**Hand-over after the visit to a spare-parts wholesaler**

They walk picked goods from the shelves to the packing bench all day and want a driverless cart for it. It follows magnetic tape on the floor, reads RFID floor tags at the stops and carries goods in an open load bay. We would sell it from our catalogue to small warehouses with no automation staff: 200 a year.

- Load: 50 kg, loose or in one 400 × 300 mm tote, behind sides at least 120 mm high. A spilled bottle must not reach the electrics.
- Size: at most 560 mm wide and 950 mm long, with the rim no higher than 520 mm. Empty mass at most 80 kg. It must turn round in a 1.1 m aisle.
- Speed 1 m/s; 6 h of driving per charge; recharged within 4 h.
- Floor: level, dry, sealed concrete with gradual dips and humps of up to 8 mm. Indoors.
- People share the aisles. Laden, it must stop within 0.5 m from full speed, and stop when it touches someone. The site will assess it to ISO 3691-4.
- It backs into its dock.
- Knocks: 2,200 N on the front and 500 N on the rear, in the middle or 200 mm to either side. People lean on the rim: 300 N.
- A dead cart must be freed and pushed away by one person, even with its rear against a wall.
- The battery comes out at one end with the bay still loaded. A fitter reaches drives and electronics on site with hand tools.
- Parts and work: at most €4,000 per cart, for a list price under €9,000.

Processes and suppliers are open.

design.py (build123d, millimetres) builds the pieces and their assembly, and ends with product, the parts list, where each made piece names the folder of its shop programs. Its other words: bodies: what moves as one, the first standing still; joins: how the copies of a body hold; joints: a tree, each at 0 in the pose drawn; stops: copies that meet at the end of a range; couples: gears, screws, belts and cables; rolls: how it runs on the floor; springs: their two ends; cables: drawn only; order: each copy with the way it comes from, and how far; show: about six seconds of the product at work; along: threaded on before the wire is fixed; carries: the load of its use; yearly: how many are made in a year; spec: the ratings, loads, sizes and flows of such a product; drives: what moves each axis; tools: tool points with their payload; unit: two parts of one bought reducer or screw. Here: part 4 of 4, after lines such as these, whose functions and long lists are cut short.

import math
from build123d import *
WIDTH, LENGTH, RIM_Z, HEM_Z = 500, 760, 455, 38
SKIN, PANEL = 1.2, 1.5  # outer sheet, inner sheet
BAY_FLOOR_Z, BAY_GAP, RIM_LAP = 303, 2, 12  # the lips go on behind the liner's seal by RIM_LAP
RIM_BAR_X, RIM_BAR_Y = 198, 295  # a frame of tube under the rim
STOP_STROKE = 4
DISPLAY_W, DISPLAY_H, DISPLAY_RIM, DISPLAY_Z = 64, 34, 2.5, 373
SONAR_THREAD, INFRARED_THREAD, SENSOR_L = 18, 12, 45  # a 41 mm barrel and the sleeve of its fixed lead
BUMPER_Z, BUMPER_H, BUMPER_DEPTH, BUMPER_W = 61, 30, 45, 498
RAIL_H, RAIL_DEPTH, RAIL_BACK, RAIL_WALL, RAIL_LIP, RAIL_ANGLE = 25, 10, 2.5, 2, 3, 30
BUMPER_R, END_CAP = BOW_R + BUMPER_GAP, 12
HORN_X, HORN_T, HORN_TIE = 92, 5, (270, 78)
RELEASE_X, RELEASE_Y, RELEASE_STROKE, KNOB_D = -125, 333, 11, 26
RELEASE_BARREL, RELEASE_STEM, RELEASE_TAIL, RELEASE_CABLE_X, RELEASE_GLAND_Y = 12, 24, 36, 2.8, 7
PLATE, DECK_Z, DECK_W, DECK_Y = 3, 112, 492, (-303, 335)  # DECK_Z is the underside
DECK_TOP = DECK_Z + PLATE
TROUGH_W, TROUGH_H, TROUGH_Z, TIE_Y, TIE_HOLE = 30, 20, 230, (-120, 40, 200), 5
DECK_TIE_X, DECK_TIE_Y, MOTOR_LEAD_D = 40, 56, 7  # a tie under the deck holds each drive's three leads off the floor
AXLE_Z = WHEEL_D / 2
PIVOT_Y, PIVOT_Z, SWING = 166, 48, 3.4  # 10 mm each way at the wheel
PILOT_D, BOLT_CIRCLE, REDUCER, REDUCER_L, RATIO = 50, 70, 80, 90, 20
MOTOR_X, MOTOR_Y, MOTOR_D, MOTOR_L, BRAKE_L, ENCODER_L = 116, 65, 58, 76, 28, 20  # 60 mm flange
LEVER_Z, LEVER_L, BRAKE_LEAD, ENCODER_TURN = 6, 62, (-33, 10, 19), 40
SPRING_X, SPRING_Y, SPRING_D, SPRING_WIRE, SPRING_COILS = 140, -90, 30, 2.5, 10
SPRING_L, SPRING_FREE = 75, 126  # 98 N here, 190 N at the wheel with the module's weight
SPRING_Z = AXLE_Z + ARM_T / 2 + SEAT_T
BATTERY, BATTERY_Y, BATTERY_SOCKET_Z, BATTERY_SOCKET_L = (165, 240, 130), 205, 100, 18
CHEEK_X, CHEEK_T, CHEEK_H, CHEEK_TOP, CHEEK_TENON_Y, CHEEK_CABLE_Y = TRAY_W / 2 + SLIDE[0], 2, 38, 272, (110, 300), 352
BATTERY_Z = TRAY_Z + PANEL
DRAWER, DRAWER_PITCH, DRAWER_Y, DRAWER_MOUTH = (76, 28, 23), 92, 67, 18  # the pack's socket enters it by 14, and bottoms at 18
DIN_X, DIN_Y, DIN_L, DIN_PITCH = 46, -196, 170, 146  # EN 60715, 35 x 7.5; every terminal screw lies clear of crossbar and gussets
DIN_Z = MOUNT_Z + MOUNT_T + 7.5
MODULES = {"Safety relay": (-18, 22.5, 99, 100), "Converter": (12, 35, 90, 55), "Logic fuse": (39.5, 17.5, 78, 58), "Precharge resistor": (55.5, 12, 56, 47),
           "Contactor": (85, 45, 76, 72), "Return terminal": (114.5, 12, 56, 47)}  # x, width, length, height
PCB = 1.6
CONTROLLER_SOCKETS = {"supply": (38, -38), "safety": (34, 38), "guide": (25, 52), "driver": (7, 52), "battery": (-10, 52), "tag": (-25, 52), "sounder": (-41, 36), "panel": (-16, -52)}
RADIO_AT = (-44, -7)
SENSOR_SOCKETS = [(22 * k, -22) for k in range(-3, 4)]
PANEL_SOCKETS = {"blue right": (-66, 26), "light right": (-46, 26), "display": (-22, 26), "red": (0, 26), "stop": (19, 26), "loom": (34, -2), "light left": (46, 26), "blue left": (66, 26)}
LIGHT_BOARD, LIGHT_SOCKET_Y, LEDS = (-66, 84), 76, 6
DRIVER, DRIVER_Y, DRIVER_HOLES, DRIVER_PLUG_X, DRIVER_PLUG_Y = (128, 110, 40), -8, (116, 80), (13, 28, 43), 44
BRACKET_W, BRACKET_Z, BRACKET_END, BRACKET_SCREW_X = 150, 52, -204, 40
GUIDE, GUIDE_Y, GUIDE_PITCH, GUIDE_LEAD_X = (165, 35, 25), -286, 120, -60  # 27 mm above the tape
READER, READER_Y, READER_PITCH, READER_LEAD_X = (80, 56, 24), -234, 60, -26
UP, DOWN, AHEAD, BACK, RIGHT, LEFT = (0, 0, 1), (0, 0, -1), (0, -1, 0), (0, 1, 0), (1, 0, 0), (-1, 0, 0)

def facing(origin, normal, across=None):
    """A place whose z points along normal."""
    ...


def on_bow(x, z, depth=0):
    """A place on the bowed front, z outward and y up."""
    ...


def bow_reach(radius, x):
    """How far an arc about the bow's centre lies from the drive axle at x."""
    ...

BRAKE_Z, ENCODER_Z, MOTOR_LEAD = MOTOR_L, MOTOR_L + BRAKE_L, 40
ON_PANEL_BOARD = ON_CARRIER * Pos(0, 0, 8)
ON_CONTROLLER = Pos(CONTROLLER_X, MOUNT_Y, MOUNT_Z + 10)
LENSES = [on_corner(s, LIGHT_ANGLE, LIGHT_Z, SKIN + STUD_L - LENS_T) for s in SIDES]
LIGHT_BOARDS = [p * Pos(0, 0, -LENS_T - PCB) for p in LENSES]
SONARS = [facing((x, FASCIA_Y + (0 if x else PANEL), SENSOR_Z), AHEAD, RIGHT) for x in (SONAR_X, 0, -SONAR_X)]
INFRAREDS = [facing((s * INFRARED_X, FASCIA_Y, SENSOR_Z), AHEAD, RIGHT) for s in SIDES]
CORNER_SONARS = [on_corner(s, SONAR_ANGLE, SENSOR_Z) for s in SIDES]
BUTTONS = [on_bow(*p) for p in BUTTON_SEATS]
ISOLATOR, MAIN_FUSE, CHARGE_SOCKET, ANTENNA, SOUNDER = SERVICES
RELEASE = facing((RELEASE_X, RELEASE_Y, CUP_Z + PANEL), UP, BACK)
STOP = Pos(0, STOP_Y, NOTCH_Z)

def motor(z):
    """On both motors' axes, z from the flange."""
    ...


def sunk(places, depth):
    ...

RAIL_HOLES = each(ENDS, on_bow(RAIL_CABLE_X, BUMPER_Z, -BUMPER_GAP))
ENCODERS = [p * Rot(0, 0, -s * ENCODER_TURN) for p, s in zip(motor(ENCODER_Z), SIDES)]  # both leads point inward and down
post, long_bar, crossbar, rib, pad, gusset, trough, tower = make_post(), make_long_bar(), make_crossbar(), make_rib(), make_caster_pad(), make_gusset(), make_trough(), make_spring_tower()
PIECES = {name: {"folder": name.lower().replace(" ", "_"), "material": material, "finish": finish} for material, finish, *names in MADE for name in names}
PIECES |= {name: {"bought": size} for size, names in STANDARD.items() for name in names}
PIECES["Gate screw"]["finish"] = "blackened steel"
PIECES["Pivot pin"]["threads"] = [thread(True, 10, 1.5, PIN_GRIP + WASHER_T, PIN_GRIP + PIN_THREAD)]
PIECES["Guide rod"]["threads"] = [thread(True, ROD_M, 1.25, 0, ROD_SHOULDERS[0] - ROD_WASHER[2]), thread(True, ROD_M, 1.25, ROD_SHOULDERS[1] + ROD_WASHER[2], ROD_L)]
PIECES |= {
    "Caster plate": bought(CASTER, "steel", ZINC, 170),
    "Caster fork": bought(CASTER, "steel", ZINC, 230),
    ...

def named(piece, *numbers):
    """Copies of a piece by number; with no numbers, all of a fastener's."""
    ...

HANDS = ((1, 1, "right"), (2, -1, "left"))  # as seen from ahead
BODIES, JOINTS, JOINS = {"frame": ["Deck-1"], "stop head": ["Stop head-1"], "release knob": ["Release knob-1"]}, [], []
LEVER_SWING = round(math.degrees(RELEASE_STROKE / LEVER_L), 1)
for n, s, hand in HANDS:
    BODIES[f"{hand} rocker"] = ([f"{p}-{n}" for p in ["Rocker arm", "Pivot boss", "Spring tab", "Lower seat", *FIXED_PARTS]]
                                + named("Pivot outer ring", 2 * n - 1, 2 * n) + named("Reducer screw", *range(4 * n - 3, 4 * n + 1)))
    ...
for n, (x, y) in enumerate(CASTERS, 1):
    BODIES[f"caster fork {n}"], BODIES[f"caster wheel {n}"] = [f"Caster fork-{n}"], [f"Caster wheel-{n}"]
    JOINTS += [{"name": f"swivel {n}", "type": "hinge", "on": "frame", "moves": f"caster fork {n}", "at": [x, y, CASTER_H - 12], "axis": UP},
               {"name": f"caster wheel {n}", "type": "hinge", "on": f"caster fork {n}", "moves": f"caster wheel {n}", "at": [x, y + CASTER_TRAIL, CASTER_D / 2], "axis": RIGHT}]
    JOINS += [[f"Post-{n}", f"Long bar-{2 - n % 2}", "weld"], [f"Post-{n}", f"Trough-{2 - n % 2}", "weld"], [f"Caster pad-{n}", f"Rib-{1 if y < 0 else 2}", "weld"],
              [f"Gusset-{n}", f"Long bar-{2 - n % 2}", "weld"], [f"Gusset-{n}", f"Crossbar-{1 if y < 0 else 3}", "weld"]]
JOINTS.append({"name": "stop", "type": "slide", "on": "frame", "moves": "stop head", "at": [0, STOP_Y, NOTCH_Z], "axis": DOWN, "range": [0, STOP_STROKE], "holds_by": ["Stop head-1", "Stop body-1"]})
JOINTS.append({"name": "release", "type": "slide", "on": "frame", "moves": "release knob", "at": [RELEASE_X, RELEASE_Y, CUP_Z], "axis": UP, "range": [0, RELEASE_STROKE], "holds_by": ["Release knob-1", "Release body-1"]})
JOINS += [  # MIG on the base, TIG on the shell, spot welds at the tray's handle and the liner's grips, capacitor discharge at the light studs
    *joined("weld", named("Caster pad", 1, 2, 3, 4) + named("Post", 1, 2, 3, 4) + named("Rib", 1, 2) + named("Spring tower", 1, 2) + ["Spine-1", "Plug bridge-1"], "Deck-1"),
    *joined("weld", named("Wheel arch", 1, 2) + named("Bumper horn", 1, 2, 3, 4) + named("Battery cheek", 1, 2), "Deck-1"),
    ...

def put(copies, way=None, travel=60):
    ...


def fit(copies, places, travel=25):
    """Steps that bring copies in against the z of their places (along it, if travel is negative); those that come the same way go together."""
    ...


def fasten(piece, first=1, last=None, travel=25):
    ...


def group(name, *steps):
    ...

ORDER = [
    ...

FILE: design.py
    put("Outer slide-1", LEFT, 12), put("Outer slide-2", RIGHT, 12), *fasten("Cheek screw"), {"put": ["Motor driver-1"], "path": [[0, 0, 10], [0, -100, 0], [0, 0, 200]]}, *fasten("Driver screw"),
    put("Drawer plug-1", UP, 110), *fasten("Plug screw"),
    group("electrics", put("Electrical plate-1"), *fasten("DIN nut"), *fasten("Controller standoff", travel=-25), put("DIN rail-1", UP), *fasten("DIN screw"),
          put([f"{name}-1" for name in MODULES], UP), put(named("End stop", 1, 2), UP), put("Controller board-1", UP), *fasten("Cover spacer"), put("Board cover-1", UP), *fasten("Controller screw")),
    {"put": ["@electrics"], "path": [[0, 0, 6], [0, -220, 0]]}, *fasten("Plate screw"),

    group("carrier", put("Board carrier-1"), *fasten("Panel standoff", travel=-25)),
    group("gate", put("Sensor plate-1"), *fasten("Gate nut")),
    *[group(f"lens {n}", put(f"Lens-{n}"), *fit([f"Lens gasket-{n}"], [place])) for n, place in enumerate(LENSES, 1)],
    group("rim", put("Top rim-1"), put(named("Rim bar", 1, 2), DOWN), put(named("Rim crossbar", 1, 2), DOWN)),
    *[group(f"ledge {n}", put(f"Shell ledge-{n}"), *fasten("Ledge nut", n, n)) for n in (1, 2, 3, 4)],
    group("shell", put("Front skin-1"), *fasten("Light stud", travel=-25), put(named("Fascia ledge", 1, 2), BACK), put(named("Fascia", 1, 2), BACK), put("@carrier", BACK),
          put("Stop pocket-1", BACK), put("Pocket back-1", BACK), put("Side skin-1", RIGHT), put("Side skin-2", LEFT), put("@ledge 1", LEFT), put("@ledge 2", LEFT), put("@ledge 3", RIGHT), put("@ledge 4", RIGHT),
          put("Rear skin-1", BACK), put("@rim", UP), put("@gate", BACK), *fasten("Gate screw"),
          *fit(["@lens 1", "@lens 2"], LENSES, -25), *fit(named("Light board", 1, 2), LENSES, -25), *fasten("Light screw"), put("Panel board-1", BACK), *fasten("Panel board screw"),
          *fit(named("Sonar", 1, 2, 3) + named("Corner sonar", 1, 2), SONARS + CORNER_SONARS, 60), *fasten("Sonar nut", travel=-50), *fit(named("Infrared sensor", 1, 2), INFRAREDS, 60), *fasten("Infrared nut", travel=-50),
          put(["Stop body-1", "Stop head-1"], UP, 90), {"put": ["Panel nut-4"], "path": [[0, 0, -55], [0, 120, 0]]},
          *[put([f"{colour} button-{n}", f"{colour} cap-{n}"], Plane(place).z_dir) for (colour, n), place in zip((("Blue", 1), ("Blue", 2), ("Red", 1)), BUTTONS)],
          *fasten("Panel nut", 1, 3, -90), put("Display-1", AHEAD), put("Pull-1", RIGHT), put("Pull-2", LEFT)),
    put("@shell", UP, 300), *fasten("Shell screw"),
    group("strap", put("Battery strap-1"), put("Strap pad-1", DOWN, 140)),
    group("battery", put("Battery tray-1"), *fasten("Strap nut"), *fasten("Slide nut"), put("Tray handle-1", BACK), put("Inner slide-1", RIGHT), put("Inner slide-2", LEFT), *fasten("Slide screw"),
          put("Battery-1", UP), put("@strap", UP, 140), *fasten("Strap screw")),
    put("@battery", BACK, 340), *fasten("Tray screw"), put("Hatch-1", BACK), *fasten("Hatch screw"),
    group("liner", put("Bay liner-1"), put(named("Liner grip", 1, 2), UP), put(named("Side seal", 1, 2), UP, 20), put(named("End seal", 1, 2), UP, 20)),
    put("@liner", UP, 170), *fasten("Liner screw"),
]


# ---------------------------------------------------------------- cables

def lead(d, finish, start, corners, end, body="frame", bend=4):
    """A cable from a terminal on body to one on the frame. start and end are (point, way out, straight length); each corner is rounded to bend diameters, or as the room allows."""
    (a, a_out, a_run), (b, b_out, b_run) = [(Vector(p), Vector(way), run) for p, way, run in (start, end)]
    points = [a, a + a_out * a_run, *map(Vector, corners), b + b_out * b_run, b]
    ways = [(q - p).normalized() for p, q in zip(points, points[1:])]
    wanted = [0, *(bend * d * math.tan(math.radians(u.get_angle(v)) / 2) for u, v in zip(ways, ways[1:])), 0]
    room = [min(1, ((q - p).length - 1) / (m + n)) for p, q, m, n in zip(points, points[1:], wanted, wanted[1:])]
    through = [(a, ways[0])]
    for k in range(1, len(points) - 1):
        back = wanted[k] * min(room[k - 1], room[k])
        through += [(points[k] - ways[k - 1] * back, ways[k - 1]), (points[k] + ways[k] * back, ways[k])]
    through.append((b, ways[-1]))
    return {"d": d, "finish": finish, "through": [[body if k < 2 else "frame", [round(v, 2) for v in p], [round(v, 4) for v in way]] for k, (p, way) in enumerate(through)]}


def port(place, run, x=0, y=0, z=0, way=1):
    """A terminal at x, y, z of a placed part, whose lead leaves along its z, or against it."""
    return (place * Pos(x, y, z)).position, Plane(place).z_dir * way, run


def tail(place, depth, run, x=0, y=0):
    """The plug behind a panel part."""
    return port(place, run, x, y, -depth, -1)


def clamp(name, end, run, dx=0, dz=0):
    """A terminal at the front (-1) or rear (1) of a module on the rail."""
    x, _, length, height = MODULES[name]
    return (x + dx, DIN_Y + end * length / 2, DIN_Z + 0.4 * height + dz), (0, end, 0), run


def controller(name, run):
    return port(ON_CONTROLLER, run, *CONTROLLER_SOCKETS[name], PCB)


def panel(socket, run=26):
    return port(ON_PANEL_BOARD, run, *socket, PCB)


def driver(x, end, run):
    """A plug on top of the driver: motors, encoders, brake switches and safe torque off in front (-1), supply and bus behind (1)."""
    return (x, DRIVER_Y + end * DRIVER_PLUG_Y, DECK_TOP + DRIVER[2] + 8), UP, run


def battery(x, end, run):
    """The back of the drawer plug (-1), or the pack's charge socket behind the hatch (1)."""
    y = DRAWER_Y - DRAWER[1] / 2 if end < 0 else BATTERY_Y + BATTERY[1] / 2 + 8
    return (x, y, BATTERY_Z + BATTERY_SOCKET_Z), (0, end, 0), run


def trough(x, *ys):
    return [(x, y, TROUGH_Z + 5) for y in ys]


def over_trough(x, y, to):
    """Up out of a trough at y, behind the front post, and inward over its wall to x = to."""
    top = TROUGH_Z + TROUGH_H + 18
    return [*trough(x, y + 45), (x, y, top), (to, y - 10, top)]


def tied(s, dx):
    """Through the tie under the deck on side s, dx outward of its middle."""
    return [(s * (DECK_TIE_X + dx), DECK_TIE_Y + dy, DECK_Z - 1 - MOTOR_LEAD_D / 2) for dy in (14, -10)]


RED, DARK, SIGNAL, ORANGE, SAFETY = "red rubber", "black rubber", "grey rubber", "orange rubber", "yellow rubber"
BUMPER_LEADS = sunk(RAIL_HOLES, 2.4 + RAIL_WALL - RAIL_DEPTH)
SENSORS = sorted(SONARS + INFRAREDS + CORNER_SONARS, key=lambda place: -place.position.X)

# Rails:  24 V drive    battery (30 Ah, 60 A) > drawer plug > main fuse 30 A > isolator > contactor > motor driver; 6 mm2, 27 A with both motors at peak
#         precharge     100 ohm across the contactor keep the driver's capacitors charged (0.26 A at most), so that it closes on no inrush
#         24 V logic    the contactor's live terminal > logic fuse 4 A > converter (1.25 A) > safety relay and controller board; 0.7 A
#         24 V brakes   logic fuse > the safety relay's third contact > both brake coils (0.3 A each, with varistors) > the driver's low-side brake switches
#         5 V, 3.3 V    on the controller board, 0.3 A; 5 V on the panel board, 0.05 A
#         0 V           battery > drawer plug > return terminal > motor driver and converter
#         charge        charge socket > the pack's fuse and protection board, 10 A
# Drives: each motor (13.5 A peak) and encoder has its own lead to its channel of the motor driver; each brake's lead goes to the safety relay.
# Stop:   both bumper edges, and the two opening contacts each of stop button, release knob and charge socket, in series on two channels > safety relay: a plugged-in cart cannot leave.
#         Its first contact drops the contactor and one channel of the driver's safe torque off, its second the other channel, its third both brakes, whatever the driver's link or firmware does.
#         The red button resets it, in series with the contactor's mirror contact; the controller only reads its state.
# Speed:  the driver's safely limited speed is 0.15 m/s forward and 0.10 m/s backward; only forward, and only while CLEAR A and CLEAR B are both high, does it allow 1 m/s. The cart backs only to dock.
#         Two like channels on the panel board drive these lines high, without software, once all seven sensors have reported free for 5 s, or 0.75 m of creep: the front sonars 1 m,
#         the corner sonars 0.6 m, the infrared sensors 0.5 m. Resistors pull every line low, so an open part or core, or a dead or unplugged sensor, means creep.
#         The controller reads both lines and each sensor back and blocks each channel in turn at every halt; it does not drive on if they disagree.
# Inputs: guide sensor, tag reader, driver and battery by CAN to the controller; stop button, sonars, infrared sensors, buttons, lights and display to the panel board.
#         One loom of 14 cores, two of them 0 V, joins shell and base; once the liner is out it unplugs from the controller's front edge and is drawn forward from under the cover.
#         Above the deck every cable of the base stays behind y = -290, out of the path of the shell's sensors and their leads.
# The 5 mm red and black leads of the drive rail and the 2.5 mm leads on the rail are single wires; each other cable holds all the cores of its device.
# Leads end in keyed plugs, and are drawn as running down to the board or case
CABLES = [
    lead(5, RED, battery(28, -1, 22), [(150, 28, 262), (188, 70, 262), *trough(188, 130, 296)], tail(MAIN_FUSE, 48, 30, y=-2.5)),
    lead(5, RED, tail(MAIN_FUSE, 48, 22, y=2.5), [], tail(ISOLATOR, 42, 28, y=-5.5)),
    lead(5, RED, tail(ISOLATOR, 42, 22, y=5.5), [*trough(201, 300), *over_trough(201, -215, 96), (96, -272, 250)], clamp("Contactor", -1, 38, 11)),
    lead(5, RED, clamp("Contactor", 1, 30, 11), [(96, -116, 205), (60, -20, 205)], driver(DRIVER_PLUG_X[2], 1, 42)),
    lead(5, DARK, battery(14, -1, 30), [(108, -70, 200)], clamp("Return terminal", 1, 36, dz=4)),
    lead(5, DARK, clamp("Return terminal", 1, 34, dz=-4), [(100, -70, 180), (70, -10, 190)], driver(DRIVER_PLUG_X[1], 1, 30)),
    lead(2.5, RED, clamp("Contactor", -1, 20, 11, -4), [], clamp("Logic fuse", -1, 19)),
    lead(2.5, RED, clamp("Contactor", -1, 12, 11, -8), [], clamp("Precharge resistor", -1, 22)),
    lead(2.5, RED, clamp("Precharge resistor", 1, 22), [], clamp("Contactor", 1, 12, 11, -8)),
    lead(2.5, RED, clamp("Logic fuse", 1, 20), [], clamp("Converter", 1, 14, 8)),
    lead(2.5, RED, clamp("Logic fuse", 1, 26, dz=8), [], clamp("Safety relay", 1, 15, 6, -14)),
    lead(2.5, DARK, clamp("Return terminal", -1, 16), [(114.5, -240, 222), (6, -134, 222)], clamp("Converter", 1, 17, -6)),
    lead(4, DARK, clamp("Converter", -1, 38, -8, -6), [(-54, -279, 153), (-54, -279, 185)], controller("supply", 45)),
    lead(3.5, DARK, clamp("Converter", -1, 19, 8), [], clamp("Safety relay", -1, 15, 6, -8)),
    lead(4, SAFETY, clamp("Safety relay", 1, 22, 6, 6), [], clamp("Contactor", 1, 33, -11, 6)),
    lead(4, SAFETY, clamp("Safety relay", 1, 30, -6, 15), [], driver(-DRIVER_PLUG_X[0], -1, 30)),
    lead(3, DARK, clamp("Safety relay", 1, 36, 6, 15), [], driver(DRIVER_PLUG_X[0], -1, 30)),
    lead(5, DARK, battery(50, 1, 19), [(128, CHEEK_CABLE_Y, BATTERY_Z + BATTERY_SOCKET_Z), (128, 305, 175)], tail(CHARGE_SOCKET, 26, 36, 2.3)),
    lead(4, SAFETY, tail(CHARGE_SOCKET, 26, 22, -2.6), [(194.5, 296, 165), *trough(194.5, 292), *over_trough(194.5, -185, 20), (-12, -262, 258)], clamp("Safety relay", -1, 20, 6, 14)),
    lead(3.5, DARK, tail(BUMPER_LEADS[0], 0, 45), [(HORN_X + HORN_T + 3.5, y, HORN_TIE[1] - dz) for y, dz in ((-303, 10), (-283, 0), (-205, 0))] + [(48, -112.5, 78), (48, -112.5, 150), (-24, -112.5, 150)],
         clamp("Safety relay", 1, 20, -6, -14)),
    lead(3.5, DARK, tail(BUMPER_LEADS[1], 0, 38), [(-134, 341, 170), (-204, 325, 170), *trough(-204, 305), *over_trough(-204, -225, -75), (-24, -278, 262)], clamp("Safety relay", -1, 32.5, -6, 6)),
    lead(4, SAFETY, tail(RELEASE, RELEASE_TAIL, 40, y=RELEASE_GLAND_Y), [(-198.5, 315, 285), *trough(-198.5, 296), *over_trough(-198.5, -205, -60), (-24, -264, 255)], clamp("Safety relay", -1, 18.5, -6, 14)),
    lead(5, SAFETY, clamp("Safety relay", 1, 18, -6, 6), [(-58, -128.5, 183.5)], controller("safety", 44)),
    lead(4, SIGNAL, driver(-DRIVER_PLUG_X[1], 1, 40), [(-85, -105, 183.6)], controller("driver", 44)),
    lead(4, SIGNAL, battery(-28, -1, 18), [(-102, -105, 183.6)], controller("battery", 44)),
    lead(4.5, SIGNAL, ((GUIDE_LEAD_X, GUIDE_Y + GUIDE[1] / 2 + 5, BRACKET_Z - GUIDE[2] / 2), BACK, 70), [(-47.5, -113, 70), (-47.5, -113, 172)], controller("guide", 33)),
    lead(4.5, SIGNAL, ((READER_LEAD_X, READER_Y + READER[1] / 2 + 5, BRACKET_Z - READER[2] / 2), BACK, 30), [(-53.5, -110.5, 40), (-53.5, -110.5, 164)], controller("tag", 30)),
    lead(1.8, DARK, tail(ANTENNA, 18, 30), [*trough(-193, 290), *over_trough(-193, -190, -158), (-158, -215, 178)], port(ON_CONTROLLER, 38, *RADIO_AT, PCB)),
    lead(3, DARK, tail(SOUNDER, 34, 24), [*trough(-187, 289), *over_trough(-187, -175, -158), (-158, -172, 178)], controller("sounder", 38)),
    lead(7, SIGNAL, panel(PANEL_SOCKETS["loom"], 40), [(-108, -315, 183.6)], controller("panel", 44)),
    *[lead(3, DARK, tail(place, SENSOR_L, 13), [(*tuple(tail(place, SENSOR_L + 13, 0)[0])[:2], 150 + abs(socket[0]) / 4), (-socket[0], -330, 180)], panel(socket)) for place, socket in zip(SENSORS, SENSOR_SOCKETS)],
    lead(4.5, SAFETY, tail(STOP, 44, 16), [(-14, -320, 335)], panel(PANEL_SOCKETS["stop"], 42)),
    lead(3, DARK, tail(BUTTONS[2], 34, 14), [], panel(PANEL_SOCKETS["red"], 29)),
    lead(3, DARK, tail(on_bow(0, DISPLAY_Z), 19, 15, 20, -6), [], panel(PANEL_SOCKETS["display"], 16)),
]
for n, s, hand in HANDS:
    rocker, brake = f"{hand} rocker", motor(BRAKE_Z)[n - 1]
    gland = port(brake * facing(BRAKE_LEAD, LEFT), 42)
    under = [(-9, 348 + 4 * s, 69), (-113, 348 + 4 * s, 80), (-113, 348 + 4 * s, 270)]  # under the rear skirt, over the horn, and up beside the battery door
    sheath = lead(5, DARK, port(brake, 50, -LEVER_L, 0, BRAKE_L), under, tail(RELEASE, RELEASE_TAIL, 40, s * RELEASE_CABLE_X), rocker, 7)  # of the Bowden cable
    lever, knob = ([body, [round(v, 2) for v in place.position], way] for body, place, way in ((f"{hand} brake lever", brake * Pos(-LEVER_L, 0, LEVER_Z + 3), BACK),
                                                                                              ("release knob", RELEASE * Pos(s * RELEASE_CABLE_X, 0, -RELEASE_STEM), UP)))
    CABLES += [
        lead(3, DARK, tail(BUTTONS[n - 1], 34, 15), [(s * 170, -313, 350), (s * 66, -335, 300)], panel(PANEL_SOCKETS[f"blue {hand}"])),
        lead(2.5, DARK, tail(LIGHT_BOARDS[n - 1], 0, 26, y=LIGHT_SOCKET_Y), [(s * 190, -325, 335), (s * 46, -340, 310)], panel(PANEL_SOCKETS[f"light {hand}"], 21)),
        lead(MOTOR_LEAD_D, ORANGE, ((s * (MOTOR_X - MOTOR_D / 2 - 7), MOTOR_Y + MOTOR_LEAD, AXLE_Z), (-s, 0, 0), 35), [*tied(s, 5), (s * 51, -104, 70), (s * 51, -104, 190)], driver(s * DRIVER_PLUG_X[2], -1, 27), rocker),
        lead(4, DARK, gland, [*tied(s, -1), (s * 41, -99, 85), (s * 41, -99, 173)], clamp("Safety relay", 1, 24, s * 6, -4), rocker),
        lead(5, "green rubber", port(ENCODERS[n - 1] * facing((-26, 0, ENCODER_L / 2), LEFT), 21), [(s * 34, 120, 70), *tied(s, -6), (s * 40, -108, 70), (s * 40, -108, 192)], driver(s * DRIVER_PLUG_X[1], -1, 29), rocker),
        sheath, {"d": 1.5, "finish": "steel", "through": [lever, *sheath["through"], knob]},
    ]

WHEEL_RPM, WHEEL_TORQUE = 3000 / RATIO, round(0.48 * RATIO * 0.9, 1)

product = {
    "name": "Tape-guided warehouse cart (AGV)",
    "yearly": 200,
    "pieces": PIECES,
    "bodies": BODIES,
    "joins": JOINS,
    "joints": JOINTS,
    "stops": [{"joint": f"{hand} rocker", "at": end, "between": [f"{a}-{n}", f"{b}-{n}"]} for n, _, hand in HANDS for end, a, b in ((SWING, "Lower seat", "Buffer"), (-SWING, "Spring tab", "Droop pad"))]
             + [{"joint": "stop", "at": STOP_STROKE, "between": ["Stop head-1", "Stop body-1"]}],
    # On a level floor the rockers stay at 0; they droop over a hollow, and rise over a ridge.
    "springs": [{"copy": f"Spring-{n}", "from": [f"{hand} rocker", [s * SPRING_X, SPRING_Y, SPRING_Z]], "to": ["frame", [s * SPRING_X, SPRING_Y, SPRING_Z + SPRING_L]]} for n, s, hand in HANDS],
    "couples": [{"follows": f"{hand} rotor", "drive": f"{hand} wheel", "ratio": s * RATIO, "between": [f"Reducer input-{n}", f"Reducer output-{n}"], "unit": True} for n, s, hand in HANDS]
               + [{"follows": f"{hand} brake lever", "drive": "release", "ratio": LEVER_SWING / RELEASE_STROKE, "cable": True} for _, _, hand in HANDS],
    "drives": [{"joint": f"{hand} wheel", "by": [f"Motor stator-{n}", f"Motor rotor-{n}"], "rated": WHEEL_TORQUE, "peak": 2 * WHEEL_TORQUE, "speed": 6 * WHEEL_RPM, "brake": True} for n, _, hand in HANDS],
    "rolls": {"along": AHEAD, "wheels": [[f"{hand} wheel", f"Tread-{n}"] for n, _, hand in HANDS] + [[f"caster wheel {n}", f"Caster wheel-{n}"] for n in (1, 2, 3, 4)]},
    "tools": [{"on": "Bay liner-1", "at": [0, 0, BAY_FLOOR_Z + PANEL], "payload_kg": 50}],
    "carries": [{"on": ["Bay liner-1"], "newtons": 490}],
    "cables": CABLES,
    "order": ORDER,
    "show": [{"light": True, "seconds": 0.5}, {"move": {"roll": 900}, "seconds": 2.5}, {"move": {"right rocker": SWING, "left rocker": SWING}, "seconds": 0.5},
             {"move": {"right rocker": 0, "left rocker": 0}, "seconds": 0.5}, {"move": {f"swivel {n}": 180 for n in (1, 2, 3, 4)}, "seconds": 0.8}, {"move": {"roll": 780}, "seconds": 1},
             {"move": {"release": RELEASE_STROKE}, "seconds": 0.5}],
    "spec": {"grams": 60000, "volts": 24, "watts": 340,
             "loads": [{"on": "Top rim-1", "newtons": 300, "way": DOWN, "at": [RIM_BAR_X, 0, RIM_Z]},
                       *[{"on": f"Bumper rail-{n}", "newtons": blow, "way": (0, -end, 0), "at": [x, round(end * bow_reach(BUMPER_R + RAIL_DEPTH, x), 1), BUMPER_Z]}
                         for n, end, blow in ((1, -1, 2200), (2, 1, 500)) for x in (0, 200)]]},
}
